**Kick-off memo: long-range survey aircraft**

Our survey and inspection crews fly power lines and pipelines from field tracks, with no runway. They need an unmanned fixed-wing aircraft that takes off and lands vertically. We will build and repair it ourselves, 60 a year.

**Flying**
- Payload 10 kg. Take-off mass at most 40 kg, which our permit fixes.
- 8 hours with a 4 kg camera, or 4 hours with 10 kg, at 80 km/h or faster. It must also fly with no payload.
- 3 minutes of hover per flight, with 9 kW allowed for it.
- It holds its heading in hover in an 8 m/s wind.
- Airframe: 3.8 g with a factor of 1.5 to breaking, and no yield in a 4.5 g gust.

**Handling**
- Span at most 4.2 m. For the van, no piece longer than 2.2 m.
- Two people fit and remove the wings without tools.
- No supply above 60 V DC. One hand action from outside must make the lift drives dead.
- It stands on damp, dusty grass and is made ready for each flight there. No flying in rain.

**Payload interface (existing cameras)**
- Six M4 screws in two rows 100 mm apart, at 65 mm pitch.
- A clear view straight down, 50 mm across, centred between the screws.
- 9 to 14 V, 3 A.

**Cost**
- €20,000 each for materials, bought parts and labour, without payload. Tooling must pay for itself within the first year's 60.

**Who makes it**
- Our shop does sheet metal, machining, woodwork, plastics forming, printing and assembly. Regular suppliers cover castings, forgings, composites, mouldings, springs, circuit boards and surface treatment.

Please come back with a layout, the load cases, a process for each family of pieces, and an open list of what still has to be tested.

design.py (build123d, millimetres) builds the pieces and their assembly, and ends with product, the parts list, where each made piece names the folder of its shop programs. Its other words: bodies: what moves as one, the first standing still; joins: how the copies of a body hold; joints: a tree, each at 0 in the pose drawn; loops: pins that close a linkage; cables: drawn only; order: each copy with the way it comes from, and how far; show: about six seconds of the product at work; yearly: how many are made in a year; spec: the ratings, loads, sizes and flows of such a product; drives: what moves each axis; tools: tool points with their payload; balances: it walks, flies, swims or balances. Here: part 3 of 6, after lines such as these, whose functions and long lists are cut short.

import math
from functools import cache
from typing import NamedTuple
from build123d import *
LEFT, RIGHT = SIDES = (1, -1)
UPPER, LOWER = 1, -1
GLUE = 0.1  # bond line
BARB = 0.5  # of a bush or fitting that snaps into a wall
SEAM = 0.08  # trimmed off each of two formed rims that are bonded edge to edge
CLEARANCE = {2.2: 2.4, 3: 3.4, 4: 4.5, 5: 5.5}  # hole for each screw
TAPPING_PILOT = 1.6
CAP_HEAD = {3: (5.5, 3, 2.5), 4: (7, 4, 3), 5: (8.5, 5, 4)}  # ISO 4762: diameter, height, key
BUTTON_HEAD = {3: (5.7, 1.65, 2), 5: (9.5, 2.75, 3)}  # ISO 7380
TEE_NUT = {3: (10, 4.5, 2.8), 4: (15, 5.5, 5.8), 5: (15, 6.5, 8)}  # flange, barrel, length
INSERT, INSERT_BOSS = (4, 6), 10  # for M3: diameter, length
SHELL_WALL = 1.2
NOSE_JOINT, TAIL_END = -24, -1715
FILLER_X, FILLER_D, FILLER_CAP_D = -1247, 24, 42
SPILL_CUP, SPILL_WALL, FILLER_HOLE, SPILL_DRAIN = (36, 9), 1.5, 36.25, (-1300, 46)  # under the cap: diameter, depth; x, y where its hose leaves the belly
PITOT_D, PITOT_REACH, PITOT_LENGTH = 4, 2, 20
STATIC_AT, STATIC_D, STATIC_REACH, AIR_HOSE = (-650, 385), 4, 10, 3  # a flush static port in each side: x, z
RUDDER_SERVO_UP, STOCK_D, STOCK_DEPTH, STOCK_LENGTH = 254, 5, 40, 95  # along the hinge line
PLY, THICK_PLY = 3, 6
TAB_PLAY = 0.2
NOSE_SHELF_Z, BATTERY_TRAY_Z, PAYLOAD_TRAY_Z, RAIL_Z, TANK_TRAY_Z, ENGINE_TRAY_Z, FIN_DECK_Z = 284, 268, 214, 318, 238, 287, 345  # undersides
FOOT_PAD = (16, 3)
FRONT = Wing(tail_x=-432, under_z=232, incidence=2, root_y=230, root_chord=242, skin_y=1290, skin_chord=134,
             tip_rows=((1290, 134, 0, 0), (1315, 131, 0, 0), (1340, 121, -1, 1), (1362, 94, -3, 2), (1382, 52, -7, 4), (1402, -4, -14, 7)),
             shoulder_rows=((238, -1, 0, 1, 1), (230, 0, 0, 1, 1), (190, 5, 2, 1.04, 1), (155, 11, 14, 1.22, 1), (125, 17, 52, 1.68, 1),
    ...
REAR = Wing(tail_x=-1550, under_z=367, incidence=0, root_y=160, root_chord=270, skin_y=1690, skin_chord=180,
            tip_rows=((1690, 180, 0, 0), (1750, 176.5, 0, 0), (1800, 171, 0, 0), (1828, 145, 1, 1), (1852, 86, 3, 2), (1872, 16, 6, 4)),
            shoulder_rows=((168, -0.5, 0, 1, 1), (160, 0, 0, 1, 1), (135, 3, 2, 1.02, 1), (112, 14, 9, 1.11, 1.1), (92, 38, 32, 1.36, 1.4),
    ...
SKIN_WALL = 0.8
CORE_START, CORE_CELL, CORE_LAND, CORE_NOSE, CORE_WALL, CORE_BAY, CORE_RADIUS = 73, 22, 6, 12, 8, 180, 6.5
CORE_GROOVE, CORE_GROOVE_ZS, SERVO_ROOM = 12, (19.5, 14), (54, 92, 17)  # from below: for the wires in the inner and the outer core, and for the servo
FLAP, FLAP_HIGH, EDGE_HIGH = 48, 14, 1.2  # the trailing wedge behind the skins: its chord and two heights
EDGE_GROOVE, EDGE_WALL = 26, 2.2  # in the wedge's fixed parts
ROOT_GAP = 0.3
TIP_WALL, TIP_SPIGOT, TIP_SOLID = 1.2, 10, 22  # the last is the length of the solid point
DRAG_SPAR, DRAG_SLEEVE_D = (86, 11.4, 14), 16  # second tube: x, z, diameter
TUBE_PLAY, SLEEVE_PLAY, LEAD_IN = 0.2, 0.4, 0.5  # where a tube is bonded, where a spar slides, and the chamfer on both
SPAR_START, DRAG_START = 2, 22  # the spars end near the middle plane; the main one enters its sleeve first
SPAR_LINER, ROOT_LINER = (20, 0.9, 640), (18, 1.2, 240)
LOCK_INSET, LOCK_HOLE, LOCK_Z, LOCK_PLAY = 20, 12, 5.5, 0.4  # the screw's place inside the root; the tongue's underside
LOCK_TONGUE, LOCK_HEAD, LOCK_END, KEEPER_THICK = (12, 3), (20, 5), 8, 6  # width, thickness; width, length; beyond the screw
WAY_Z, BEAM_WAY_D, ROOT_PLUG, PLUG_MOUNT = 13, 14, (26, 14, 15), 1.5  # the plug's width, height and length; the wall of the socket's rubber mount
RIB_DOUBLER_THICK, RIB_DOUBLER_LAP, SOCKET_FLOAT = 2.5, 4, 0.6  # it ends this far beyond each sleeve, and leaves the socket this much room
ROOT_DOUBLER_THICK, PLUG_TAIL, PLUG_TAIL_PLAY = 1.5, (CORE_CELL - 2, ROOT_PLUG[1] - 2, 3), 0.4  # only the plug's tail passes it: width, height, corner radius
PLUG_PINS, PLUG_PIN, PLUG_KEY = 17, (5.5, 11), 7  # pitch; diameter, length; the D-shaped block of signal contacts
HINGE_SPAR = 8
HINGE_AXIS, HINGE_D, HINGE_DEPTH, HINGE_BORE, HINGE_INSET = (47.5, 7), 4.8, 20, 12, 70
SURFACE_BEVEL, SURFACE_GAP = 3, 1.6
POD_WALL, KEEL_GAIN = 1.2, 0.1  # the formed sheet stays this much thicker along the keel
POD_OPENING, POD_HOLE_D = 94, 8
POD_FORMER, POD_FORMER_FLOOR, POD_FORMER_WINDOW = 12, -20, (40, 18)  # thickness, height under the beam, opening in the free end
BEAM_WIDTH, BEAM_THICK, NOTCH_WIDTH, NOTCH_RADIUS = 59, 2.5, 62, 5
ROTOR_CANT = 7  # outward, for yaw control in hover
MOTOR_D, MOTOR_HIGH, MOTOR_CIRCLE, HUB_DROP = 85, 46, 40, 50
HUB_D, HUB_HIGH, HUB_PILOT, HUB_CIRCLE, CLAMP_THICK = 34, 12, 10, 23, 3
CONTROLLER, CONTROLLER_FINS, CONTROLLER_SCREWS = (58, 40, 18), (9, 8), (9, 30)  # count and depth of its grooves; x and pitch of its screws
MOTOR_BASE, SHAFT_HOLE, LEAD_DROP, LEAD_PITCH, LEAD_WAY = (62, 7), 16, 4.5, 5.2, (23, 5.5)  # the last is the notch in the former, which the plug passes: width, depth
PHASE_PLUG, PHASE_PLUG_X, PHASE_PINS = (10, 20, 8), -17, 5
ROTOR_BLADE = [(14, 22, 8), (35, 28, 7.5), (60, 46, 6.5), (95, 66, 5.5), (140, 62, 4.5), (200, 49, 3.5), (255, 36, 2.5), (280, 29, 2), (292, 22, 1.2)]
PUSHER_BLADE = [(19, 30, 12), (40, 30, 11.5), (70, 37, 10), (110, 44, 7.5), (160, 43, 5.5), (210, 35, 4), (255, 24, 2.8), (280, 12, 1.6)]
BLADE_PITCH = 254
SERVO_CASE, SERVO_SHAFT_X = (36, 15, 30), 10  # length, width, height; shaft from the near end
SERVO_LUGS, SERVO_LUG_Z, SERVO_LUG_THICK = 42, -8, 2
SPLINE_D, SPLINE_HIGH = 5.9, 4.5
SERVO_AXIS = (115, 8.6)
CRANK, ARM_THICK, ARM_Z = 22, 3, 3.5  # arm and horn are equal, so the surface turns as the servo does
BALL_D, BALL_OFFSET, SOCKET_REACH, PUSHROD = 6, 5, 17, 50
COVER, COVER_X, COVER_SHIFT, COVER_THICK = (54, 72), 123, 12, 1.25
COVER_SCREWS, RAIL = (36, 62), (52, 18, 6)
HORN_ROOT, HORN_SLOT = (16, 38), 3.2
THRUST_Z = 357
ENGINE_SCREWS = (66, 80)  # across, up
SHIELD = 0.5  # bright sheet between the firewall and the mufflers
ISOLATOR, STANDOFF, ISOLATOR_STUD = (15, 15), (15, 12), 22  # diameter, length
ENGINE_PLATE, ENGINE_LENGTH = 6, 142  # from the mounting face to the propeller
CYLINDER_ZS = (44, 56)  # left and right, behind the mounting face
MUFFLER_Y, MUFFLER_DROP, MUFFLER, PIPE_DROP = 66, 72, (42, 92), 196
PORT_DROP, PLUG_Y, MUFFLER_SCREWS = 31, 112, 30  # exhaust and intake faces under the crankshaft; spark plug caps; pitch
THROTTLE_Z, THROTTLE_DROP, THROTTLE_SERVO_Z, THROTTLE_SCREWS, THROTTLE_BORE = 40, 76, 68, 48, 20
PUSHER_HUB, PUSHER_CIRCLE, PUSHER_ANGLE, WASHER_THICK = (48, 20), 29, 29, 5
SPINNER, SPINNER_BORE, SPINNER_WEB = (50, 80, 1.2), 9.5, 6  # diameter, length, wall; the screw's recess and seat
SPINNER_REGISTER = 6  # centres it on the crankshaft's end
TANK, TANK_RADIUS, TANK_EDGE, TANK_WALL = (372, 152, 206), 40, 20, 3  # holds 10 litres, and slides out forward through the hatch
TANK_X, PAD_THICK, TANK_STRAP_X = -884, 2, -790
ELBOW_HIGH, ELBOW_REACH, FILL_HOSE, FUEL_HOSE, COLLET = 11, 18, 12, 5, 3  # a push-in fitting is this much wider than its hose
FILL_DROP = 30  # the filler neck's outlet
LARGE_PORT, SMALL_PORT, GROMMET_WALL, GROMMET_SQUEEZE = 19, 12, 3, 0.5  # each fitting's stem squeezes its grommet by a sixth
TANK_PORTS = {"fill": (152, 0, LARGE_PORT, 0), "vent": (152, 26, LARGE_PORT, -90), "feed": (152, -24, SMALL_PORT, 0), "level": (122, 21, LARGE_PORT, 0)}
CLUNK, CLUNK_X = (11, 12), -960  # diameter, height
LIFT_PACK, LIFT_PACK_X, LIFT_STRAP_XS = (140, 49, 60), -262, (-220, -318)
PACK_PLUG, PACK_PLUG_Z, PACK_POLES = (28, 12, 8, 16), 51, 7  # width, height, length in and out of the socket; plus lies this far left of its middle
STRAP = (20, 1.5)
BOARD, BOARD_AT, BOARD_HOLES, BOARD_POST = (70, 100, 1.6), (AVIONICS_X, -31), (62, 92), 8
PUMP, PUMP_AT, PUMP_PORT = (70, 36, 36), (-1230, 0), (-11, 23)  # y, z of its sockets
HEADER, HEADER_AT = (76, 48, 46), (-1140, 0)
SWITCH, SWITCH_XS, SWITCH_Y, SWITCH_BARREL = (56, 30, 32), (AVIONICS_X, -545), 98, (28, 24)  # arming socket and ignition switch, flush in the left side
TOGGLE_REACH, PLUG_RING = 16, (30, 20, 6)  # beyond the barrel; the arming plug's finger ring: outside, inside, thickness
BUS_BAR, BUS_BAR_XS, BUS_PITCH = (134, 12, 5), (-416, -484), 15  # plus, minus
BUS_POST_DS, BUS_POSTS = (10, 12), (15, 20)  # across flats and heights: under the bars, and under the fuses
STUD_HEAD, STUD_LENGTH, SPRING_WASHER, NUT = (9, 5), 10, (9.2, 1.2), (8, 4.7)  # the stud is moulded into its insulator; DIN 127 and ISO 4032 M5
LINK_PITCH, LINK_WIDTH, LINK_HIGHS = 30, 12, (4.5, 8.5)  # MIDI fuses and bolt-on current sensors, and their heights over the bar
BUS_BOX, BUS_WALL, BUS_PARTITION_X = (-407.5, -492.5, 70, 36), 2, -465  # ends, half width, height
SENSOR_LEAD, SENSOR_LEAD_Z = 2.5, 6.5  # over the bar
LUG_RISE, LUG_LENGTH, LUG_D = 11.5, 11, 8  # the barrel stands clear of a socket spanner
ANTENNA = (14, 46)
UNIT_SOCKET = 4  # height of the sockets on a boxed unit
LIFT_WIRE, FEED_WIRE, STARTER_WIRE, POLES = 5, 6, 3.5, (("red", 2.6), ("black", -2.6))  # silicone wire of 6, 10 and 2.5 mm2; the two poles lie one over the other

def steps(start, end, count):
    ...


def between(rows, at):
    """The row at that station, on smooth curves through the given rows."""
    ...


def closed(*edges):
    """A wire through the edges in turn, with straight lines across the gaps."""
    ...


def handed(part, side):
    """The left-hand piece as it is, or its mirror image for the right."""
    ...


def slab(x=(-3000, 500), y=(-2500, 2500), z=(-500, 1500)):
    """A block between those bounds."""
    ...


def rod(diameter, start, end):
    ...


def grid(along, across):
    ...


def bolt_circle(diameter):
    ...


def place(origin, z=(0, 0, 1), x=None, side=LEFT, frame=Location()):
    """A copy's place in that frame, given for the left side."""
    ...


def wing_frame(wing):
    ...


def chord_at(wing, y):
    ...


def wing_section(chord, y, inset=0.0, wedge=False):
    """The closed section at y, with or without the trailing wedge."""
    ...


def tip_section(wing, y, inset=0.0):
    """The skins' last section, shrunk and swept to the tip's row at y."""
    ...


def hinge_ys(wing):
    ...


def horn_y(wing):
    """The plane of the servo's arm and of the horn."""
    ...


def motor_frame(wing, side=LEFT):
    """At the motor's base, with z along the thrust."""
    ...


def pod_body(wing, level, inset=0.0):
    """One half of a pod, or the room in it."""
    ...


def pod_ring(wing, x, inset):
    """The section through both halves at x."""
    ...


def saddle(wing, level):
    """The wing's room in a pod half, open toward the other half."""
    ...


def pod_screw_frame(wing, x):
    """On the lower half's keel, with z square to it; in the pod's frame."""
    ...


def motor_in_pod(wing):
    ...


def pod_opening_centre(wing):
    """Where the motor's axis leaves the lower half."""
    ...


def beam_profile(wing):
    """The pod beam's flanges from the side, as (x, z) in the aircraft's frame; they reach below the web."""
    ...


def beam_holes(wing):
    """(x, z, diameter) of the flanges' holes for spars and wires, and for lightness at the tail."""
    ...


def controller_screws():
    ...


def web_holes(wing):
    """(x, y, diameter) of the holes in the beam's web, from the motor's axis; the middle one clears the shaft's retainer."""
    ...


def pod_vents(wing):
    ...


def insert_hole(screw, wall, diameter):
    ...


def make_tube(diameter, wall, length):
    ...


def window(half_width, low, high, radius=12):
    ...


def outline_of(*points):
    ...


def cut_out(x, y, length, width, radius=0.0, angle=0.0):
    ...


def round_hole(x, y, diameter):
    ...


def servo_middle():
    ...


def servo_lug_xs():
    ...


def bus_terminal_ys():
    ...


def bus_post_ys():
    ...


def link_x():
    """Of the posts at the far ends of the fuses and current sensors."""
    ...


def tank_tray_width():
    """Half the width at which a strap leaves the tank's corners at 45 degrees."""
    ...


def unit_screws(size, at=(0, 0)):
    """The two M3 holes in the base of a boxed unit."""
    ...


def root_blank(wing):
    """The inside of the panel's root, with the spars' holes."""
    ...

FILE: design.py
def make_root_rib_doubler():
    """Bonded with epoxy behind a rear root rib and round both spars: carries the pod's twist from spar to spar past the plug, which seats on it"""
    rear, front = DRAG_SPAR[0] - DRAG_SPAR[2] / 2 - RIB_DOUBLER_LAP, REAR.spar[0] + REAR.spar[2] / 2 + RIB_DOUBLER_LAP
    (width, high, radius), play = PLUG_TAIL, PLUG_TAIL_PLAY
    with BuildPart() as doubler:
        with BuildSketch():
            add(root_blank(REAR))
            add(cut_out((rear + front) / 2, 0, front - rear, REAR.root_chord), mode=Mode.INTERSECT)
            add(cut_out(REAR.way_x, WAY_Z, width + 2 * play, high + 2 * play, radius + play), mode=Mode.SUBTRACT)
        extrude(amount=ROOT_DOUBLER_THICK)
    return doubler.part


def make_lock_tongue():
    """Its head lies behind the root rib. The panel's screw goes through this, so that the spars have no holes; x runs outboard from the screw"""
    (width, thick), neck = LOCK_TONGUE, LOCK_INSET + ROOT_GAP + THICK_PLY
    with BuildPart() as tongue:
        with BuildSketch():
            add(cut_out((neck + LOCK_HEAD[1] - LOCK_END) / 2, 0, neck + LOCK_HEAD[1] + LOCK_END, width, width / 2 - 1))
            add(cut_out(neck + LOCK_HEAD[1] / 2, 0, LOCK_HEAD[1], LOCK_HEAD[0]))
            Circle(CLEARANCE[5] / 2, mode=Mode.SUBTRACT)
        extrude(amount=thick)
    return tongue.part


def core_span(wing, index):
    """Core 0 runs from the root rib, or its doubler, to the pod beam, and sets their station; core 1 runs on to the tip."""
    inner, outer = (wing.pod_y + way * (BEAM_WIDTH / 2 + GLUE) for way in (-1, 1))
    return (outer, wing.skin_y - TIP_SPIGOT - 1) if index else (wing.root_y + ROOT_GAP + THICK_PLY + ROOT_DOUBLER_THICK * (wing is REAR) + GLUE, inner)


def core_tubes(wing, index):
    """(x, z, diameter, outer end) of the seats for the spars, which are open upward."""
    start, end = core_span(wing, index)
    seats = [(*DRAG_SPAR, end), (*wing.spar[:3], min(wing.spar[4], end))]
    return [(x, z, diameter + TUBE_PLAY, reach) for x, z, diameter, reach in seats if reach > start]


def seat_end_d(wing):
    """The main spar's seat ends in a hole."""
    return wing.spar[2] + 2


def servo_room(wing):
    return cut_out(COVER_X, wing.servo_y + COVER_SHIFT, *SERVO_ROOM[:2], CORE_RADIUS)


def core_groove(wing, index):
    """Corners (x, y) of the wires' groove."""
    (start, end), room = core_span(wing, index), wing.servo_y + COVER_SHIFT - SERVO_ROOM[1] / 2
    if index and wing is FRONT:
        return [(wing.way_x, start), (wing.way_x, room - 22), (COVER_X + 10, room + 17)]
    return [(wing.way_x, start), (wing.way_x, room + 10 if index else end)]


def core_bays(wing, index):
    """(from, to) between the core's cross walls; round the servo it is solid."""
    start, end = core_span(wing, index)
    near, far = (wing.servo_y + COVER_SHIFT + way * SERVO_ROOM[1] / 2 for way in (-1, 1))
    stops = [far] + [wing.spar[4] + seat_end_d(wing) / 2] * (wing.spar[4] > far) + [end]
    bays = []
    for a, b in [(start, near), *zip(stops, stops[1:])] if index else [(start, end)]:
        walls = steps(a + CORE_WALL / 2, b - CORE_WALL / 2, 1 + math.ceil((b - a) / CORE_BAY))
        bays += [(y0 + CORE_WALL / 2, y1 - CORE_WALL / 2) for y0, y1 in zip(walls, walls[1:])]
    return bays


def core_pockets(wing, index):
    """Each is its two ends (rear x, front x, y). The lanes of the wires and the lock open toward the root rib and the beam's bushes."""
    (start, end), bays, pockets = core_span(wing, index), core_bays(wing, index), []
    for bay in bays:
        lanes = [wing.way_x] * (bay[0] < wing.servo_y) + [wing.lock_x] * (index == 0)
        for x in lanes:
            opens = bay == bays[0], bay == bays[-1] and index == 0 and x == wing.way_x
            pockets.append([(x - CORE_CELL / 2, x + CORE_CELL / 2, y) for y in (start - 10 if opens[0] else bay[0], end + 10 if opens[1] else bay[1])])
        taken = sorted([(x, CORE_CELL) for x in lanes] + [(x, diameter) for x, _, diameter, reach in core_tubes(wing, index) if reach > bay[0]])
        for (x, width), after in zip(taken, taken[1:] + [None]):
            rear = x + width / 2 + CORE_LAND
            fronts = [after[0] - after[1] / 2 - CORE_LAND if after else chord_at(wing, y) - CORE_NOSE for y in bay]
            count = min(math.ceil((sum(fronts) / 2 - rear + CORE_LAND) / (CORE_CELL + CORE_LAND)), int((fronts[1] - rear + CORE_LAND) / (2 * CORE_RADIUS + 0.5 + CORE_LAND)))
            for k in range(count):
                pitches = [(front - rear + CORE_LAND) / count for front in fronts]
                pockets.append([(rear + k * pitch, rear + (k + 1) * pitch - CORE_LAND, y) for pitch, y in zip(pitches, bay)])
    return pockets


def pocket_outline(pocket):
    (a, b, y0), (c, d, y1) = pocket
    outline = outline_of((a, y0), (b, y0), (d, y1), (c, y1))
    return outline.fillet_2d(CORE_RADIUS, outline.vertices())


def make_wing_core(wing, index, side):
    """Rigid foam, bonded to the spars and to both skins; its nose backs their seam"""
    span, groove = core_span(wing, index), core_groove(wing, index)
    with BuildPart() as core:
        loft([Face(wing_section(chord_at(wing, y), y, SKIN_WALL + GLUE)) for y in span], ruled=True)
        add(slab(x=(0, CORE_START)), mode=Mode.SUBTRACT)
        for x, z, diameter, reach in core_tubes(wing, index):
            with BuildSketch(Plane.XZ.offset(-reach)):
                with Locations((x, z + 30)):
                    SlotCenterToCenter(60, diameter, rotation=90)
            extrude(amount=reach, mode=Mode.SUBTRACT)
            if reach < span[1]:
                add(rod(seat_end_d(wing), (x, reach, 0), (x, reach, 60)), mode=Mode.SUBTRACT)
        with BuildSketch():
            add([pocket_outline(pocket) for pocket in core_pockets(wing, index)])
        extrude(amount=60, mode=Mode.SUBTRACT)
        with BuildSketch():
            for a, b in zip(groove, groove[1:]):
                SlotCenterPoint(((a[0] + b[0]) / 2, (a[1] + b[1]) / 2), b, CORE_GROOVE)
        extrude(amount=CORE_GROOVE_ZS[index], mode=Mode.SUBTRACT)
        if index:
            extrude(servo_room(wing), SERVO_ROOM[2], mode=Mode.SUBTRACT)
    return handed(core.part, side)


def spar_tube(wing, main):
    """Diameter, wall and length."""
    return (*wing.spar[2:4], wing.spar[4] - SPAR_START) if main else (DRAG_SPAR[2], wing.drag_wall, wing.drag_spar_y - DRAG_START)


def make_chamfered_tube(diameter, wall, length):
    with BuildPart() as tube:
        add(make_tube(diameter, wall, length))
        chamfer(tube.edges().filter_by(GeomType.CIRCLE).sort_by(SortBy.RADIUS)[2:], LEAD_IN)
    return tube.part


def make_spar(wing, main):
    """Spar and joiner in one tube, chamfered at both ends"""
    return make_chamfered_tube(*spar_tube(wing, main))


def make_spar_liner():
    return make_chamfered_tube(*SPAR_LINER)


def make_root_liner():
    return make_chamfered_tube(*ROOT_LINER)


def wedge_height(x):
    return EDGE_HIGH + (FLAP_HIGH - EDGE_HIGH) * x / FLAP


def hinge_spar_section():
    low, cover = SKIN_WALL + GLUE, SKIN_WALL + GLUE + 0.05
    return [(FLAP, low), (FLAP + HINGE_SPAR, low), (FLAP + HINGE_SPAR, wedge_height(FLAP + HINGE_SPAR) - cover - 0.1), (FLAP, FLAP_HIGH - cover)]


def trailing_edge_section(index=0):
    """The long ones are grooved from the front for lightness"""
    front, floor = FLAP - 0.05, FLAP - EDGE_GROOVE
    groove = [(front, EDGE_WALL), (floor, EDGE_WALL), (floor, wedge_height(floor) - EDGE_WALL), (front, FLAP_HIGH - EDGE_WALL)]
    return [(0, 0), (front, 0), *groove * (not index), (front, FLAP_HIGH), (0, EDGE_HIGH)]


def surface_section():
    """The trailing wedge, bevelled to swing 20 degrees each way."""
    nose, shoulder_x = HINGE_AXIS[0] - 0.5, FLAP - SURFACE_BEVEL - 0.5
    return [(0, 0), (shoulder_x, 0), (nose, HINGE_AXIS[1] - 1), (nose, HINGE_AXIS[1] + 1), (shoulder_x, wedge_height(shoulder_x)), (0, EDGE_HIGH)]


def strip(section, length):
    """A spruce strip along y."""
    with BuildPart() as part:
        with BuildSketch(Plane.XZ):
            Polygon(*section, align=None)
        extrude(amount=length, dir=(0, 1, 0))
    return part.part


def strip_spans(wing, end):
    """(from, to) of the strips behind the skins; the rear pod's beam parts them."""
    start = wing.root_y + ROOT_GAP
    return [(start, end)] if wing is FRONT else [(start, wing.pod_y - NOTCH_WIDTH / 2), (wing.pod_y + NOTCH_WIDTH / 2, end)]


def hinge_spar_spans(wing):
    return strip_spans(wing, wing.skin_y - GLUE)


def trailing_edge_spans(wing):
    return strip_spans(wing, wing.surface_y - SURFACE_GAP)


def surface_span(wing):
    return wing.surface_y, wing.skin_y - SURFACE_GAP


def strip_place(wing, side, span):
    return wing_frame(wing) * Pos(0, min(side * y for y in span), 0)


def along_strip(side, span, y):
    return y - span[0] if side == LEFT else span[1] - y


def make_hinge_spar(wing, index, side=LEFT):
    span = hinge_spar_spans(wing)[index]
    with BuildPart() as spar:
        add(strip(hinge_spar_section(), span[1] - span[0]))
        for y in (along_strip(side, span, y) for y in hinge_ys(wing) if span[0] < y < span[1]):
            add(rod(HINGE_D, (FLAP - 1, y, HINGE_AXIS[1]), (FLAP + 2 * HINGE_SPAR, y, HINGE_AXIS[1])), mode=Mode.SUBTRACT)
    return spar.part


def make_trailing_edge(wing, index):
    span = trailing_edge_spans(wing)[index]
    return strip(trailing_edge_section(index), span[1] - span[0])


def horn_slot(wing, side):
    return cut_out(sum(HORN_ROOT) / 2, along_strip(side, surface_span(wing), horn_y(wing)), HORN_ROOT[1] - HORN_ROOT[0] + HORN_SLOT, HORN_SLOT, HORN_SLOT / 2 - 0.01)


def make_control_surface(wing, side):
    """Elevator in front, aileron behind."""
    span = surface_span(wing)
    with BuildPart() as surface:
        add(strip(surface_section(), span[1] - span[0]))
        for y in (along_strip(side, span, y) for y in hinge_ys(wing)):
            add(rod(HINGE_D, (FLAP, y, HINGE_AXIS[1]), (FLAP - HINGE_BORE, y, HINGE_AXIS[1])), mode=Mode.SUBTRACT)
        extrude(horn_slot(wing, side), FLAP_HIGH, mode=Mode.SUBTRACT)
    return surface.part


def horn_eye():
    return HINGE_AXIS[0], HINGE_AXIS[1] - CRANK


def make_horn():
    """Bonded through the control surface, and tapped M3 for the ball link"""
    (rear, front), (x, z) = HORN_ROOT, horn_eye()
    with BuildPart() as horn:
        with BuildSketch() as outline:
            Polygon((rear, wedge_height(rear)), (rear, -2), (x - 2, z - 6), (x + 6, z - 3), (x + 4, z + 5), (front, -2), (front, wedge_height(front)), align=None)
            fillet(outline.vertices().filter_by_position(Axis.Y, z - 7, z + 6), 3)
            with Locations((x, z)):
                Circle(1.5, mode=Mode.SUBTRACT)
        extrude(amount=ARM_THICK)
    return horn.part


def make_wing_tip(wing, side):
    """Hollow, with a spigot into the skins and a drain hole."""
    start, end, fit = wing.skin_y, wing.tip_rows[-1][0], SKIN_WALL + GLUE
    hollow = end - TIP_SOLID - start - 2
    with BuildPart() as tip:
        loft([Face(tip_section(wing, start + (end - start) * math.sin(t))) for t in steps(0, math.pi / 2 - 0.25, 13)[:-1] + [math.pi / 2]])
        loft([Face(tip_section(wing, start + 2 + hollow * math.sin(t) / math.sin(1.2), TIP_WALL)) for t in steps(0, 1.2, 12)], ruled=True, mode=Mode.SUBTRACT)
        for wall, lap, mode in ((0, 1, Mode.ADD), (TIP_WALL, 3, Mode.SUBTRACT)):
            section = Face(wing_section(wing.skin_chord, start + lap, fit + wall)) & slab(x=(FLAP + HINGE_SPAR + 1 + wall, 300))
            extrude(section.face(), TIP_SPIGOT + lap + wall, dir=(0, -1, 0), mode=mode)
        add(rod(3, (FLAP + 12, end - 58, -1), (FLAP + 12, end - 58, 5)), mode=Mode.SUBTRACT)
    return handed(tip.part, side)


def cover_screws():
    return [(COVER_X + x, COVER_SHIFT + y) for x, y in grid(*COVER_SCREWS)]


def make_servo_cover(side):
    """Flush in the wing's underside; the servo is screwed to its two posts. y = 0 is the servo's top face"""
    top = SKIN_WALL + 0.1
    with BuildPart() as cover:
        with BuildSketch(Plane.XY.offset(top)):
            with Locations((COVER_X, COVER_SHIFT)):
                RectangleRounded(*COVER, NOTCH_RADIUS)
            with Locations((SERVO_AXIS[0], -ARM_Z - ARM_THICK / 2)):
                RectangleRounded(22, ARM_THICK + 2, 1.5, mode=Mode.SUBTRACT)
            with Locations(*cover_screws()):
                Circle(CLEARANCE[2.2] / 2, mode=Mode.SUBTRACT)
        extrude(amount=-COVER_THICK)
        for x in (SERVO_AXIS[0] + x for x in servo_lug_xs()):
            add(slab(x=(x - 2.8, x + 2.8), y=(-SERVO_LUG_Z, 10 - SERVO_LUG_Z), z=(top, top + 12)))
            add(rod(TAPPING_PILOT + 0.2, (x, 0, SERVO_AXIS[1]), (x, 30, SERVO_AXIS[1])), mode=Mode.SUBTRACT)
    return handed(cover.part, side)


def make_servo_rail():
    """Bonded inside the lower skin; the cover's screws bite into it"""
    with BuildPart() as rail:
        with BuildSketch():
            with Locations((0, 4)):
                RectangleRounded(*RAIL[:2], 2)
            with GridLocations(COVER_SCREWS[0], 1, 2, 1):
                Circle(TAPPING_PILOT / 2, mode=Mode.SUBTRACT)
        extrude(amount=RAIL[2])
    return rail.part


# ================================================================ pods
def make_pod_half(wing, level, side):
    with BuildPart() as pod:
        add(pod_body(wing, level))
        add(pod_body(wing, level, POD_WALL), mode=Mode.SUBTRACT)
        add(slab(z=(level * SEAM, level * 100)), mode=Mode.INTERSECT)
        if level == UPPER or wing is FRONT:
            add(saddle(wing, level), mode=Mode.SUBTRACT)
        if level == UPPER:  # the motor's screws go in through these
            with Locations(*[motor_in_pod(wing) * Pos(x, y, 40) for x, y in bolt_circle(MOTOR_CIRCLE)]):
                Cylinder(POD_HOLE_D / 2, 70, mode=Mode.SUBTRACT)
        else:
            with Locations(pod_opening_centre(wing)):
                Cylinder(POD_OPENING / 2, 100, mode=Mode.SUBTRACT)
            extrude(pod_vents(wing), -50, mode=Mode.SUBTRACT)
            with Locations(*[pod_screw_frame(wing, x) for x in wing.former_xs]):
                Cylinder(CLEARANCE[3] / 2, 10, mode=Mode.SUBTRACT)
    return handed(pod.part, side)


def make_pod_former(wing, index):
    """Bonded into the upper half; the lower half is screwed to it, and comes off for the motor's plug. Former 0 straddles the beam"""
    x = wing.former_xs[index]
    width, high = POD_FORMER_WINDOW
    with BuildPart() as former:
        loft([Face(pod_ring(wing, x + way * POD_FORMER / 2, POD_WALL + GLUE)) for way in (-1, 0, 1)])
        opening = window(width / 2, -high / 2, high / 2, 6) if index else window(BEAM_WIDTH / 2 + GLUE, POD_FORMER_FLOOR, 60, 3)
        extrude(Plane.YZ.offset(x) * opening, POD_FORMER, both=True, mode=Mode.SUBTRACT)
        if not index:
            extrude(Plane.YZ.offset(x) * window(LEAD_WAY[0] / 2, POD_FORMER_FLOOR - LEAD_WAY[1], 0, 3), POD_FORMER, both=True, mode=Mode.SUBTRACT)
        add(insert_hole(pod_screw_frame(wing, x), POD_WALL, INSERT[0]), mode=Mode.SUBTRACT)
    return former.part


def make_pod_beam(wing, side):
    """A channel whose web leans with the motor and whose flanges run on into the wing as ribs; y = 0 is its middle"""
    lean, z = math.tan(math.radians(ROTOR_CANT)), wing.motor[1]
    with BuildPart() as beam:
        with BuildSketch(Plane.YZ) as section:
            for inset, mode in ((0, Mode.ADD), (BEAM_THICK, Mode.SUBTRACT)):
                half, floor = BEAM_WIDTH / 2 - inset, z + inset * math.hypot(1, lean)
                channel = outline_of((-half, floor + half * lean), (half, floor - half * lean), (half, z + 70), (-half, z + 70))
                add(channel.fillet_2d(2 * BEAM_THICK - inset, channel.vertices().sort_by(Axis.Y)[:2]), mode=mode)
        extrude(amount=2000, both=True)
        with BuildSketch(Plane.XZ):
            Polygon(*beam_profile(wing), align=None)
            add([round_hole(*hole) for hole in beam_holes(wing)], mode=Mode.SUBTRACT)
        extrude(amount=BEAM_WIDTH, both=True, mode=Mode.INTERSECT)
        for x, y, diameter in web_holes(wing):
            with Locations(Pos(0, -wing.pod_y, 0) * motor_frame(wing) * Pos(x, y)):
                Cylinder(diameter / 2, 3 * BEAM_THICK, mode=Mode.SUBTRACT)
    return handed(beam.part, side)


def make_clamp_plate(diameter, thick, circle, screw, bore):
    """Spreads the screws' load over a propeller's hub."""
    with BuildPart() as plate:
        with BuildSketch():
            Circle(diameter / 2)
            Circle(bore / 2, mode=Mode.SUBTRACT)
            with Locations(*bolt_circle(circle)):
                Circle(CLEARANCE[screw] / 2, mode=Mode.SUBTRACT)
        extrude(amount=thick)
    return plate.part


def make_rotor_clamp():
    return make_clamp_plate(HUB_D, CLAMP_THICK, HUB_CIRCLE, 3, HUB_PILOT + 0.3)


def make_pusher_washer():
    return make_clamp_plate(SPINNER[0], WASHER_THICK, PUSHER_CIRCLE, 5, HUB_PILOT + 0.3)


# ================================================================ spinner, tank and electrics
def spinner_profile():
    """(radius, z): base, a point on the ogive, tip; and the hollow over the propeller's screws."""
    diameter, length, wall = SPINNER
    bore = diameter / 2 - wall
    return [(diameter / 2, 0), (diameter / 2 - 4.5, length / 2), (7, length)], [(bore, 0), (bore - 0.8, 16), (bore - 3, 32), (bore - 6, 46), (7, 46)]


def register_floor():
    return spinner_profile()[1][-1][1] + SPINNER_REGISTER


def make_spinner():
    (base, middle, tip), hollow = spinner_profile()
    with BuildPart() as spinner:
        with BuildSketch(Plane.XZ):
            with BuildLine():
                ThreePointArc(base, middle, tip)
                Polyline(tip, (0, tip[1]), (0, hollow[-1][1]), *hollow[-2::-1], base)
            make_face()
        revolve(axis=Axis.Z)
        add(rod(HUB_PILOT, (0, 0, 0), (0, 0, register_floor())), mode=Mode.SUBTRACT)
        with Locations((0, 0, tip[1])):
            CounterBoreHole(CLEARANCE[5] / 2, SPINNER_BORE / 2, tip[1] - register_floor() - SPINNER_WEB)
    return spinner.part


def tank_body(inset=0.0):
    """Lies along x, in one piece."""
    length, width, high = (size - 2 * inset for size in TANK)
    with BuildPart() as tank:
        with BuildSketch(Plane.YZ):
            RectangleRounded(width, high, TANK_RADIUS - inset)
        extrude(amount=length / 2, both=True)
        fillet(tank.faces().filter_by(Axis.X).edges(), TANK_EDGE - inset)
    return tank.part


def tank_port(name):
    """On the tank's roof."""
    x, y, _, turn = TANK_PORTS[name]
    return Location((x, y, TANK[2] / 2), (0, 0, turn))


def tank_z():
    return TANK_TRAY_Z + PLY + PAD_THICK + TANK[2] / 2


def make_tank():
    with BuildPart() as tank:
        add(tank_body())
        add(tank_body(TANK_WALL), mode=Mode.SUBTRACT)
        for name, (_, _, diameter, _) in TANK_PORTS.items():
            with Locations(tank_port(name)):
                Hole(diameter / 2, 2 * TANK_WALL)
    return tank.part


def make_bus_bar():
    """Seven M5 terminals, from the ends inward: front controllers, rear controllers, two feeds, and the starter"""
    with BuildPart() as bar:
        with BuildSketch():
            RectangleRounded(*BUS_BAR[:2], 3)
            with Locations(*[(y, 0) for y in bus_post_ys()]):
                Circle(CLEARANCE[5] / 2, mode=Mode.SUBTRACT)
            with Locations(*[(y, 0) for y in bus_terminal_ys()]):
                Circle(2.5, mode=Mode.SUBTRACT)
        extrude(amount=BUS_BAR[2])
    return bar.part


def lug_x(pole):
    """Of the terminals' barrels, which stand on either side of the box's partition."""
    return BUS_BAR_XS[1] + LUG_RISE if pole else link_x() - LUG_RISE


def sensor_x():
    return BUS_BAR_XS[0] - LINK_PITCH / 2


def bus_cover_screws(pole):
    """On bosses inside the box's side walls, and outside its rear wall."""
    _, rear, half, _ = BUS_BOX
    x, y = (rear + BUS_WALL - INSERT_BOSS / 2 - 1, half / 2) if pole else (link_x(), half - INSERT_BOSS / 2 - 1)
    return [(x, side * y) for side in SIDES]


def lead_notches(pole):
    return bores(FEED_WIRE + 1, [(lug_x(pole), y) for y in bus_terminal_ys()], 0, BUS_BOX[3])


def make_bus_box():
    """Walls round the bus, and a partition between the poles. Its bridge takes half of each lead's hole and the covers the other half, so nothing is threaded"""
    (front, rear, half, high), wall = BUS_BOX, BUS_WALL
    with BuildPart() as box:
        extrude(cut_out((front + rear) / 2, 0, front - rear, 2 * half, 4), high)
        for a, b in ((front - wall, BUS_PARTITION_X + wall / 2), (BUS_PARTITION_X - wall / 2, rear + wall)):
            extrude(cut_out((a + b) / 2, 0, a - b, 2 * (half - wall), 2), high, mode=Mode.SUBTRACT)
        add(slab(x=(lug_x(0), lug_x(1)), y=(-half, half), z=(high - wall, high)))
        screws = bus_cover_screws(0) + bus_cover_screws(1)
        add(bores(INSERT_BOSS, screws, high - INSERT[1] - 3, high))
        add(bores(INSERT[0], screws, high - INSERT[1] - 1, high) + lead_notches(0) + lead_notches(1), mode=Mode.SUBTRACT)
        with Locations((sensor_x(), 0, BUS_Z - FLOOR_Z + SENSOR_LEAD_Z - SENSOR_LEAD)):
            Box(SENSOR_LEAD + 1, 2 * half, high, align=(Align.CENTER, Align.CENTER, Align.MIN), mode=Mode.SUBTRACT)
    return box.part


def make_bus_cover(pole):
    """Over the fuses, or over the negative bar. Its notches are open, so it comes off with the leads in place"""
    edge, end = lug_x(pole), bus_cover_screws(1)[0][0] - INSERT_BOSS / 2 if pole else BUS_BOX[0]
    with BuildPart() as cover:
        extrude(cut_out((edge + end) / 2, 0, abs(edge - end), 2 * BUS_BOX[2], 4), BUS_WALL)
        add(lead_notches(pole) + bores(CLEARANCE[3], bus_cover_screws(pole), 0, BUS_WALL), mode=Mode.SUBTRACT)
    return cover.part


def make_power_board():
    with BuildPart() as board:
        with BuildSketch():
            RectangleRounded(*BOARD[:2], 3)
            with Locations(*grid(*BOARD_HOLES)):
                Circle(1.6, mode=Mode.SUBTRACT)
        extrude(amount=BOARD[2])
    return board.part


# ================================================================ bought pieces
def turned(*profile):
    """A round piece along z, from its (radius, z) corners."""
    with BuildPart() as part:
        with BuildSketch(Plane.XZ):
            Polygon(*profile, align=None)
        revolve(axis=Axis.Z)
    return part.part


def bores(diameter, points, start, end):
    return [rod(diameter, (x, y, start), (x, y, end)) for x, y in points]


def screw(diameter, length, head, key):
    with BuildPart() as part:
        add(turned((0, -length), (0.38 * diameter, -length), (diameter / 2, 0.12 * diameter - length), (diameter / 2, 0), *head))
        with BuildSketch(Plane.XY.offset(head[-1][1])):
            RegularPolygon(key / 2, 6, major_radius=False)
        extrude(amount=-0.55 * head[-1][1], mode=Mode.SUBTRACT)
    return part.part


def make_cap_screw(diameter, length):
    across, high, key = CAP_HEAD[diameter]
    return screw(diameter, length, [(across / 2, 0), (across / 2, 0.9 * high), (0.45 * across, high), (0, high)], key)


def make_button_screw(diameter, length):
    across, high, key = BUTTON_HEAD[diameter]
    return screw(diameter, length, [(across / 2, 0), (across / 2, 0.2 * high), (0.41 * across, 0.65 * high), (0.25 * across, high), (0, high)], key)


def make_tapping_screw():
    """ISO 7049 2.2 x 6.5"""
    return screw(2.2, 6.5, [(2.1, 0), (2.1, 1), (1.4, 1.8), (0, 1.8)], 1.5)


def make_thumb_screw():
    """DIN 464 M5 x 10"""
    return turned((0, -10), (2, -10), (2.5, -9.5), (2.5, 0), (5, 0), (5, 7.5), (10, 7.5), (10, 11), (9.5, 11.5), (0, 11.5))


def make_tee_nut(diameter):
    flange, barrel, length = TEE_NUT[diameter]
    return turned((diameter / 2, -length), (barrel / 2, -length), (barrel / 2, 0), (flange / 2, 0), (flange / 2, 1), (diameter / 2, 1))


def make_pillar(thread, diameter, length):
    """A hexagon, tapped through."""
    with BuildPart() as pillar:
        with BuildSketch():
            RegularPolygon(diameter / 2, 6, major_radius=False)
            Circle(thread / 2, mode=Mode.SUBTRACT)
        extrude(amount=length)
    return pillar.part


def make_terminal_stud():
    """Its head is the seat of the joint, so that the nut clamps metal only; z = 0 is that seat."""
    with BuildPart() as stud:
        with BuildSketch():
            RegularPolygon(STUD_HEAD[0] / 2, 6, major_radius=False)
        extrude(amount=-STUD_HEAD[1])
        add(turned((0, 0), (2.5, 0), (2.5, STUD_LENGTH - 0.5), (2, STUD_LENGTH), (0, STUD_LENGTH)))
    return stud.part


def make_stud_insulator():
    """Tapped from below, to half its height."""
    high = BUS_POSTS[1]
    with BuildPart() as insulator:
        with BuildSketch():
            RegularPolygon(BUS_POST_DS[1] / 2, 6, major_radius=False)
        extrude(amount=high)
        add([Pos(0, 0, high) * make_terminal_stud(), rod(5, (0, 0, 0), (0, 0, high / 2))], mode=Mode.SUBTRACT)
    return insulator.part


def make_spring_washer():
    """Drawn flat, as it lies when tight."""
    return make_tube(SPRING_WASHER[0], (SPRING_WASHER[0] - 5.1) / 2, SPRING_WASHER[1])


def make_insert():
    diameter, length = INSERT
    return turned((1.5, -length), (diameter / 2, -length), (diameter / 2, 0), (1.5, 0))


def make_pin(diameter, start, end):
    return turned((0, start), (diameter / 2 - 0.3, start), (diameter / 2, start + 0.3), (diameter / 2, end - 0.3), (diameter / 2 - 0.3, end), (0, end))


def make_foot():
    return turned((0, 0), (FOOT_PAD[0] / 2, 0), (0.42 * FOOT_PAD[0], -FOOT_PAD[1]), (0, -FOOT_PAD[1]))


def make_motor_stator():
    """Base, bearing tube and wound stack; it hangs from z = 0."""
    base, high = MOTOR_BASE[0] / 2, MOTOR_BASE[1]
    with BuildPart() as stator:
        add(turned((0, -1.9), (0, 0), (base, 0), (base, -high), (15, -9), (15, -13), (37.5, -13), (37.5, -35), (15, -35), (15, -39), (6.05, -39), (6.05, -1.9)))
        with BuildSketch(Plane.XY.offset(-13)):
            with PolarLocations(30, 24):
                Rectangle(11, 3)
        extrude(amount=-22, mode=Mode.SUBTRACT)
        add(bores(4, bolt_circle(MOTOR_CIRCLE), 0, -7), mode=Mode.SUBTRACT)
    return stator.part


def make_motor_bell():
    """Magnet ring, spoked end, shaft and rotor seat."""
    r, pilot = MOTOR_D / 2, -HUB_DROP - HUB_HIGH - CLAMP_THICK
    with BuildPart() as bell:
        add(turned((0, -2), (6, -2), (6, -39.2), (9, -39.2), (9, -41), (38, -39), (38, -10), (r, -10), (r, -39), (r - 5, -43), (HUB_D / 2, -MOTOR_HIGH),
                   (HUB_D / 2, -HUB_DROP), (HUB_PILOT / 2, -HUB_DROP), (HUB_PILOT / 2, pilot + 0.5), (HUB_PILOT / 2 - 0.5, pilot), (0, pilot)))
        with PolarLocations(28, 8):
            Cylinder(7, 2 * MOTOR_HIGH + 2, mode=Mode.SUBTRACT)
        add(bores(3, bolt_circle(HUB_CIRCLE), -HUB_DROP, 8 - HUB_DROP), mode=Mode.SUBTRACT)
    return bell.part


def blade_section(radius, chord, thick, hand):
    twist = min(math.degrees(math.atan(BLADE_PITCH / (2 * math.pi * radius))), 0.55 * radius)
    back, face = [(0.45, 0), (0.45, 0.75), (0.05, 0.95), (-0.55, 0.04)], [(-0.55, -0.04), (0.05, -0.3), (0.45, -0.75), (0.45, 0)]
    arcs = [Edge.make_bezier(*[(radius, hand * chord * u, thick * v) for u, v in arc]) for arc in (back, face)]
    return Rot(hand * twist, 0, 0) * Face(closed(*arcs))


def make_propeller(rows, hub, circle, screw_d, hand):
    """Pulls toward +z when it turns the way of its hand; z = 0 is the middle of the hub."""
    stations = sorted({*(row[0] for row in rows), *((a[0] + b[0]) / 2 for a, b in zip(rows, rows[1:]))})
    with BuildPart() as propeller:
        blade = Solid.make_loft([blade_section(r, *between(rows, r), hand).outer_wire() for r in stations])
        Cylinder(hub[0] / 2, hub[1])
        add([blade, blade.rotate(Axis.Z, 180)])
        add(bores(CLEARANCE[screw_d], bolt_circle(circle), -20, 20) + bores(HUB_PILOT + 0.2, [(0, 0)], -20, 20), mode=Mode.SUBTRACT)
    return propeller.part


def make_lift_rotor(hand):
    return make_propeller(ROTOR_BLADE, (HUB_D, HUB_HIGH), HUB_CIRCLE, 3, hand)


def make_pusher():
    return make_propeller(PUSHER_BLADE, PUSHER_HUB, PUSHER_CIRCLE, 5, 1)

def make_unit(size, screws=(), ribs=0, rib_high=3, socket=True):
    """A boxed electronic unit on z = 0: tapped M3 from below, with cooling ribs or a row of sockets on top."""
    length, width, high = size
    with BuildPart() as unit:
        with BuildSketch():
            RectangleRounded(length, width, 3)
        extrude(amount=high)
        if ribs:
            with Locations(*[(0, y, high) for y in steps(4 - width / 2, width / 2 - 4, ribs)]):
                Box(length, 2, 2 * rib_high, mode=Mode.SUBTRACT)
        elif socket:
            with Locations((0, 0, high)):
                Box(min(length - 14, 14), width - 10, 2 * UNIT_SOCKET)
        for hole in bores(3, screws, 0, 6):
            add(hole, mode=Mode.SUBTRACT)
    return unit.part


def phase_key(play=0.0):
    """The outline round a phase plug's three contacts, with one corner cut off so that it fits one way only."""
    x, y = PHASE_PLUG[0] / 2 - 1 + play, PHASE_PLUG[1] / 2 - 1 + play
    return Pos(PHASE_PLUG_X, 0) * outline_of((-x, -y), (x, -y), (x, y), (3 - x, y), (-x, y - 3))


def make_controller():
    """Finned on top, with the header for the motor's plug underneath; x points to the motor."""
    with BuildPart() as controller:
        add(make_unit(CONTROLLER, controller_screws(), *CONTROLLER_FINS))
        extrude(phase_key(), BEAM_THICK + PHASE_PINS, dir=DOWN)
    return controller.part


def make_phase_plug():
    """In its controller's frame."""
    with BuildPart() as plug:
        extrude(Pos(0, 0, -BEAM_THICK) * cut_out(PHASE_PLUG_X, 0, *PHASE_PLUG[:2], 1), PHASE_PLUG[2], dir=DOWN)
        extrude(phase_key(-0.02), BEAM_THICK + PHASE_PINS, dir=DOWN, mode=Mode.SUBTRACT)
    return plug.part


def make_pump():
    """Gear pump and pressure regulator on a foot, with the filter beside them."""
    (length, width, high), (y, z) = PUMP, PUMP_PORT
    with BuildPart() as pump:
        add(make_unit((length, width, high / 2), socket=False))
        add(rod(2 * (high - z), (6 - length / 2, 5, z), (length / 2 - 6, 5, z)))
        add(rod(14, (12 - length / 2, y, z), (length / 2 - 12, y, z)))
        add(rod(FUEL_HOSE + COLLET, (-length / 2, y, z), (length / 2, y, z)))
    return pump.part


def header_inlet():
    return HEADER[0] / 2 - 12, PUMP_PORT[0], HEADER[2] + 8


def make_header_tank():
    """Always full: a membrane on its outlet keeps air from the pump."""
    (x, y, z), end = header_inlet(), -HEADER[0] / 2
    with BuildPart() as header:
        add(make_pack(HEADER))
        add([rod(FUEL_HOSE + COLLET, (x, y, z - 9), (x, y, z)), rod(FUEL_HOSE + COLLET, (end + 1, *PUMP_PORT), (end - 4, *PUMP_PORT))])
        add(slab(x=(end + 2, -end - 2), y=(2 - HEADER[1] / 2, HEADER[1] / 2 - 2), z=(2, HEADER[2] - 2)), mode=Mode.SUBTRACT)
        add([rod(3, (x, y, z - 12), (x, y, z)), rod(3, (end + 3, *PUMP_PORT), (end - 4, *PUMP_PORT))], mode=Mode.SUBTRACT)
    return header.part


def make_switch_box(toggle):
    """Its barrel ends flush with the left shell: the ignition's lever stands clear of it, and the arming plug goes into it."""
    z, (diameter, end) = SWITCH[2] / 2, SWITCH_BARREL
    with BuildPart() as box:
        add(make_unit(SWITCH, unit_screws(SWITCH), socket=False))
        add(rod(diameter, (0, 0, z), (0, end, z)))
        if toggle:
            add([rod(4, (0, end - 2, z), (0, end + TOGGLE_REACH - 8, z - 2)), rod(7, (0, end + TOGGLE_REACH - 9, z - 1.8), (0, end + TOGGLE_REACH, z - 3.6))])
        else:
            add(rod(diameter - 4, (0, end, z), (0, end - 20, z)), mode=Mode.SUBTRACT)
    return box.part


def make_arming_plug():
    """With a ring for a finger."""
    r, (outside, inside, thick) = SWITCH_BARREL[0] / 2 - 2, PLUG_RING
    with BuildPart() as plug:
        add(turned((0, -20), (r - 0.5, -20), (r, -19.5), (r, 3), (r - 1, 4), (0, 4)))
        with BuildSketch(Plane.XZ):
            with Locations((0, outside / 2)):
                Circle(outside / 2)
                Circle(inside / 2, mode=Mode.SUBTRACT)
        extrude(amount=thick / 2, both=True)
    return plug.part


def make_antenna():
    return turned((0, -6), (4, -6), (4, 0), (ANTENNA[0] / 2, 0), (ANTENNA[0] / 2, ANTENNA[1] - 3), (4, ANTENNA[1]), (0, ANTENNA[1]))


def make_pitot():
    """Its mouth is the nose's tip, where the air comes to rest."""
    return turned((0.6, -PITOT_LENGTH), (1.2, -PITOT_LENGTH), (1.2, -14), (PITOT_D / 2, -14), (PITOT_D / 2, PITOT_REACH - 2), (1, PITOT_REACH), (0.6, PITOT_REACH))


def make_static_port():
    """Its face is flush with the shell, and its flange is bonded inside."""
    r, under = STATIC_D / 2, -SHELL_WALL
    return turned((0.5, 0), (0.5, -STATIC_REACH), (1.2, -STATIC_REACH), (1.2, under - 2), (6, under - 2), (6, under), (r, under), (r, 0))


def make_pack(size):
    with BuildPart() as pack:
        Box(*size, align=(Align.CENTER, Align.CENTER, Align.MIN))
        fillet(pack.edges().filter_by(Axis.X if size[0] > size[1] else Axis.Y), 3)
    return pack.part


def pack_key(play=0.0):
    """The outline of a pack's plug: the end with the minus pole is pointed, so that it fits one way only."""
    y, z = PACK_PLUG[0] / 2 + play, PACK_PLUG[1] / 2 + play
    return outline_of((y, -z), (y, z), (3 - y, z), (-y, z - 3), (-y, 3 - z), (3 - y, -z))


def pack_socket():
    return Plane((-LIFT_PACK[0] / 2, 0, PACK_PLUG_Z), x_dir=(0, 1, 0), z_dir=(1, 0, 0))


def make_lift_pack():
    with BuildPart() as pack:
        add(make_pack(LIFT_PACK))
        extrude(pack_socket() * pack_key(), PACK_PLUG[2], mode=Mode.SUBTRACT)
    return pack.part


def make_pack_plug():
    """In its pack's frame."""
    with BuildPart() as plug:
        extrude(pack_socket() * pack_key(0.02), PACK_PLUG[2])
        extrude(pack_socket() * pack_key(1), -PACK_PLUG[3])
    return plug.part


def strap(*corners):
    """A closed band along z round those corners (x, y, radius)."""
    with BuildPart() as band:
        with BuildSketch(mode=Mode.PRIVATE) as inside:
            Polygon(*[corner[:2] for corner in corners], align=None)
            for x, y, radius in corners:
                if radius:
                    fillet(inside.vertices().sort_by_distance((x, y))[0], radius)
        with BuildSketch():
            offset(inside.sketch, STRAP[1])
            add(inside.sketch, mode=Mode.SUBTRACT)
        extrude(amount=STRAP[0] / 2, both=True)
    return band.part


def make_pack_strap(width, high):
    """Round packs or a boxed unit, and under their tray."""
    return strap((-width / 2, -PLY, 0), (width / 2, -PLY, 0), (width / 2, high, 3), (-width / 2, high, 3))


def make_tank_strap():
    foot, half, top = tank_tray_width(), TANK[1] / 2, PAD_THICK + TANK[2]
    right = [(foot, -PLY, 0), (foot, 0, 0), (half, half - foot, TANK_RADIUS), (half, top, TANK_RADIUS)]
    return strap(*right, *[(-x, y, radius) for x, y, radius in right[::-1]])


def make_bush(hole, wall):
    """Lines a wire's hole in a wall; its collar lies on z = 0."""
    r, under = hole / 2 - 0.05, -wall - 0.1
    with BuildPart() as bush:
        add(turned((r - 1, 1), (r - 1, under - 1.5), (r - 0.4, under - 1.5), (r + BARB, under - 0.3), (r + BARB, under), (r, under), (r, 0), (r + 1.2, 0), (r + 1.2, 1)))
    return bush.part


def make_grommet(hole):
    """Seals a fitting in the tank's wall; drawn with its free bore."""
    r, under = hole / 2, -TANK_WALL - 0.1
    return turned((r - GROMMET_WALL, GROMMET_WALL), (r - GROMMET_WALL, under - 2), (r - 0.5, under - 2), (r + BARB, under - 0.5), (r + BARB, under), (r, under), (r, 0),
                  (r + 3, 0), (r + 3, GROMMET_WALL))


def make_tank_fitting(name, hose=0, dip=0):
    """A barbed stem for the grommet, with a push-in socket toward -x, a tube or probe that dips in, or both. The feed has a cock."""
    stem, tube, head = TANK_PORTS[name][2] / 2 - GROMMET_WALL + GROMMET_SQUEEZE, max(hose, FUEL_HOSE) / 2, (max(hose, FUEL_HOSE) + COLLET) / 2
    barb, top = -TANK_WALL - 2.2, ELBOW_HIGH + head + 1
    with BuildPart() as fitting:
        add(turned((0, barb - 4 - dip), (tube, barb - 4 - dip), (tube, barb - 3), (stem + BARB, barb), (stem, barb), (stem, GROMMET_WALL),
                   (stem + 3, GROMMET_WALL), (stem + 3, GROMMET_WALL + 2), (head + 0.5, GROMMET_WALL + 2), (head + 0.5, top), (0, top)))
        if name == "feed":
            add(slab(x=(-4, 14), y=(-1.5, 1.5), z=(top, top + 7)))
        if hose:
            add(rod(2 * head, (0, 0, ELBOW_HIGH), (-ELBOW_REACH, 0, ELBOW_HIGH)))
            add([rod(0.6 * hose, (0, 0, ELBOW_HIGH), end) for end in ((-ELBOW_REACH, 0, ELBOW_HIGH), (0, 0, -10 - dip))], mode=Mode.SUBTRACT)
    return fitting.part


def make_clunk():
    """A felt-covered weight on a limp hose: it slides to wherever the fuel lies."""
    r, high = CLUNK[0] / 2, CLUNK[1]
    return turned((0, 0), (r - 1, 0), (r, 1), (r, high - 1), (r - 1, high), (0, high))


def spill_outlet():
    """At the rear of the spill cup, where that lies lowest."""
    return -(FILLER_D / 2 + SPILL_CUP[0] / 2 - SPILL_WALL) / 2, 0, -SPILL_CUP[1] - 10


def make_filler_neck():
    """A dry-break coupling, tapped M20 x 1.5 for its cap, with a push-in socket below; the tank is filled and emptied through it by a pump.
    It is sunk in a cup that catches the drips, and has a socket of its own for the drain."""
    r, socket, cup, deep, rim = FILLER_D / 2, (FILL_HOSE + COLLET) / 2, SPILL_CUP[0] / 2, SPILL_CUP[1], FILLER_CAP_D / 2
    x, y, z = spill_outlet()
    with BuildPart() as neck:
        add(turned((4, -FILL_DROP), (socket, -FILL_DROP), (socket, -14), (r, -14), (r, -deep - SPILL_WALL), (cup, -deep - SPILL_WALL), (cup, GLUE), (rim, GLUE), (rim - 1, 3),
                   (cup - SPILL_WALL, 3), (cup - SPILL_WALL, -deep), (r, -deep), (r, 0), (10, 0), (10, -12), (4, -12)))
        add(rod(FUEL_HOSE + 2, (x, y, -deep - 1), (x, y, z)))
        add(rod(3, (x, y, 0), (x, y, z)), mode=Mode.SUBTRACT)
    return neck.part


def make_filler_cap():
    """Sealed, with a finger bar."""
    r = FILLER_CAP_D / 2
    with BuildPart() as cap:
        add(turned((0, -11), (10, -11), (10, 0), (r, 0), (r, 7), (r - 3, 10), (0, 11)))
        with PolarLocations(r + 1, 12):
            Cylinder(2.5, 24, mode=Mode.SUBTRACT)
        with BuildSketch(Plane.XZ):
            with Locations((0, 11)):
                RectangleRounded(26, 10, 4)
        extrude(amount=2.5, both=True)
    return cap.part


def make_lug():
    """M5 ring terminal with an upright, sleeved barrel."""
    with BuildPart() as lug:
        with BuildSketch():
            with Locations((LUG_RISE / 2, 0)):
                SlotCenterToCenter(LUG_RISE, 10)
            Circle(2.65, mode=Mode.SUBTRACT)
        extrude(amount=1)
        add(rod(LUG_D, (LUG_RISE, 0, 1), (LUG_RISE, 0, LUG_LENGTH)))
    return lug.part


def make_link(high):
    """A fuse or a current sensor, with the MIDI fuse's two M5 tabs."""
    with BuildPart() as link:
        with BuildSketch():
            RectangleRounded(LINK_PITCH + 11, LINK_WIDTH, 2)
            with GridLocations(LINK_PITCH, 1, 2, 1):
                Circle(2.65, mode=Mode.SUBTRACT)
        extrude(amount=1)
        add(slab(x=(-8, 8), y=(-LINK_WIDTH / 2, LINK_WIDTH / 2), z=(-3.5, high)))
    return link.part


def root_contacts(play, length, mouth=0.0):
    """Two power pins and a D-shaped block of signal contacts, with tapered tips; or their holes, with tapered mouths."""
    shapes = []
    for x, diameter in ((-PLUG_PINS / 2, PLUG_PIN[0]), (0, PLUG_KEY), (PLUG_PINS / 2, PLUG_PIN[0])):
        r, tip = diameter / 2 + play, 0 if mouth else 1
        shape = turned((0, -length), (r - tip, -length), (r, 3 - length), (r, -mouth - ROOT_GAP), (r + mouth, ROOT_GAP), (0, ROOT_GAP))
        shapes.append(Pos(x, 0) * (shape if x else shape & slab(y=(-2 - play - mouth / 2, r + 2))))
    return shapes


def make_root_connector(plug):
    """Blind-mating; z runs outboard from the root."""
    width, high, length = ROOT_PLUG
    with BuildPart() as connector:
        with BuildSketch(Plane.XY.offset(ROOT_GAP if plug else 0)):
            RectangleRounded(width - TAB_PLAY, high - TAB_PLAY, 3)
        extrude(amount=THICK_PLY if plug else -length)
        if plug:
            extrude(Pos(0, 0, THICK_PLY) * cut_out(0, 0, *PLUG_TAIL), length - THICK_PLY)
            add(root_contacts(0, PLUG_PIN[1]))
        else:
            add(root_contacts(0.05, PLUG_PIN[1] + 1, 0.8), mode=Mode.SUBTRACT)
    return connector.part


def make_socket_mount():
    """The socket floats in it, and follows the plug through the spars' play."""
    width, high, _ = ROOT_PLUG
    with BuildPart() as mount:
        with BuildSketch():
            RectangleRounded(width + 2 * PLUG_MOUNT + TAB_PLAY, high + 2 * PLUG_MOUNT + TAB_PLAY, 3 + PLUG_MOUNT + GLUE)
            RectangleRounded(width, high, 3 + GLUE, mode=Mode.SUBTRACT)
        extrude(amount=-THICK_PLY)
    return mount.part


def make_servo_case():
    """Its top face is z = 0, and its output stands on the z axis."""
    length, width, high = SERVO_CASE
    with BuildPart() as case:
        with BuildSketch():
            with Locations((servo_middle(), 0)):
                RectangleRounded(length, width, 1.5)
        extrude(amount=-high)
        with BuildSketch(Plane.XY.offset(SERVO_LUG_Z)):
            with Locations((servo_middle(), 0)):
                RectangleRounded(SERVO_LUGS + 6, width - 4, 2)
            with Locations(*[(x, 0) for x in servo_lug_xs()]):
                Circle(CLEARANCE[2.2] / 2, mode=Mode.SUBTRACT)
        extrude(amount=SERVO_LUG_THICK)
        add(rod(SPLINE_D + 0.1, (0, 0, 0), (0, 0, -10)), mode=Mode.SUBTRACT)
    return case.part


def make_servo_output():
    """25-tooth spline, tapped M3."""
    return turned((0, -9.9), (SPLINE_D / 2, -9.9), (SPLINE_D / 2, SPLINE_HIGH), (1.5, SPLINE_HIGH), (1.5, -1), (0, -1))


def make_servo_arm():
    """For the 25-tooth spline; it points along x and is tapped M3 for the ball link."""
    with BuildPart() as arm:
        with BuildSketch(Plane.XY.offset(ARM_Z)):
            with Locations((CRANK / 2, 0)):
                SlotCenterToCenter(CRANK, 7)
        extrude(amount=ARM_THICK)
        add(rod(10, (0, 0, 1), (0, 0, ARM_Z + ARM_THICK)))
        add(bores(SPLINE_D, [(0, 0)], 0, SPLINE_HIGH) + bores(3.2, [(0, 0)], 0, 10) + bores(3, [(CRANK, 0)], 0, 10), mode=Mode.SUBTRACT)
    return arm.part


def make_coupler():
    """From the 25-tooth spline to the rudder's stock."""
    return turned((SPLINE_D / 2, 0.5), (5.5, 0.5), (5.5, 18), (STOCK_D / 2 + 0.02, 18), (STOCK_D / 2 + 0.02, 6), (SPLINE_D / 2, 5))


def ball_reach():
    return BALL_OFFSET - ARM_THICK / 2


def make_link_ball():
    with BuildPart() as ball:
        Sphere(BALL_D / 2)
        Cylinder(2.3, 2 * ball_reach())
        Hole(1.55)
    return ball.part


def make_link_socket():
    with BuildPart() as socket:
        Cylinder(4.5, 3)
        add(rod(5.4, (4, 0, 0), (SOCKET_REACH, 0, 0)))
        Sphere(BALL_D / 2 + 0.04, mode=Mode.SUBTRACT)
        add(rod(3, (6.5, 0, 0), (SOCKET_REACH, 0, 0)), mode=Mode.SUBTRACT)
    return socket.part


def make_hinge_half(fixed):
    """A pin hinge about z: the fork's shank points forward, the tongue's aft."""
    r, way, length = HINGE_D / 2 - 0.1, 1 if fixed else -1, HINGE_DEPTH if fixed else 11
    with BuildPart() as half:
        Sphere(r - 0.1)
        add(rod(2 * r - 1, (0, 0, 0), (way * (r + 1), 0, 0)))
        add(slab(x=(-5, 5), z=(-0.65, 0.65)) if fixed else slab(z=(-0.6, 0.6)), mode=Mode.SUBTRACT if fixed else Mode.INTERSECT)
        add(rod(2 * r, (way * (r + 0.3), 0, 0), (way * length, 0, 0)))
        Cylinder(0.6 if fixed else 0.63, 2, mode=Mode.ADD if fixed else Mode.SUBTRACT)
    return half.part


def engine_frame():
    """On the engine's mounting face: z points aft along the crankshaft, x up."""
    return place((TAIL_END - SHIELD - STANDOFF[1] - ISOLATOR[1], 0, THRUST_Z), z=(-1, 0, 0), x=(0, 0, 1))


def engine_screws():
    return grid(*ENGINE_SCREWS[::-1])


def port_screws():
    """(diameter, y, z) of the tapped holes under the engine: two for each muffler, two for the throttle body."""
    mufflers = [(5, side * MUFFLER_Y, z + way * MUFFLER_SCREWS / 2) for side, z in zip(SIDES, CYLINDER_ZS) for way in (1, -1)]
    return mufflers + [(4, side * THROTTLE_SCREWS / 2, THROTTLE_Z) for side in SIDES]


def make_engine_case():
    """Mounting spider, crankcase, the generator's stator and two finned cylinders with their plug caps."""
    with BuildPart() as case:
        with BuildSketch():
            Circle(33)
            for end in engine_screws()[:2]:
                SlotCenterPoint((0, 0), end, 18)
        extrude(amount=ENGINE_PLATE)
        add(turned((0, ENGINE_PLATE), (28, ENGINE_PLATE), (28, 84), (17, 98), (32, 100), (32, 105), (0, 105)))
        for side, z in zip(SIDES, CYLINDER_ZS):
            add([rod(42, (0, 0, z), (0, side * 94, z)), rod(16, (0, side * 94, z), (0, side * (PLUG_Y + 6), z))])
            add(slab(x=(-PORT_DROP, 0), y=(side * (MUFFLER_Y - 11), side * (MUFFLER_Y + 11)), z=(z - 22, z + 22)))
            with BuildSketch(*[Plane((0, side * y, z), x_dir=(1, 0, 0), z_dir=(0, side, 0)) for y in steps(44, 92, 9)]):
                RectangleRounded(58, 58, 12)
            extrude(amount=1.6)
            add(rod(14, (-PORT_DROP, side * MUFFLER_Y, z), (-12, side * MUFFLER_Y, z)), mode=Mode.SUBTRACT)
        add(slab(x=(-PORT_DROP, 0), y=(-30, 30), z=(THROTTLE_Z - 15, THROTTLE_Z + 15)))
        add(rod(THROTTLE_BORE, (-PORT_DROP, 0, THROTTLE_Z), (-12, 0, THROTTLE_Z)), mode=Mode.SUBTRACT)
        add(bores(CLEARANCE[5], engine_screws(), 0, ENGINE_PLATE) + bores(15.1, [(0, 0)], 20, 105), mode=Mode.SUBTRACT)
        add([rod(d, (-PORT_DROP, y, z), (10 - PORT_DROP, y, z)) for d, y, z in port_screws()], mode=Mode.SUBTRACT)
    return case.part


def spinner_z():
    return ENGINE_LENGTH + PUSHER_HUB[1] + WASHER_THICK


def crank_end():
    return spinner_z() + register_floor() - 0.5
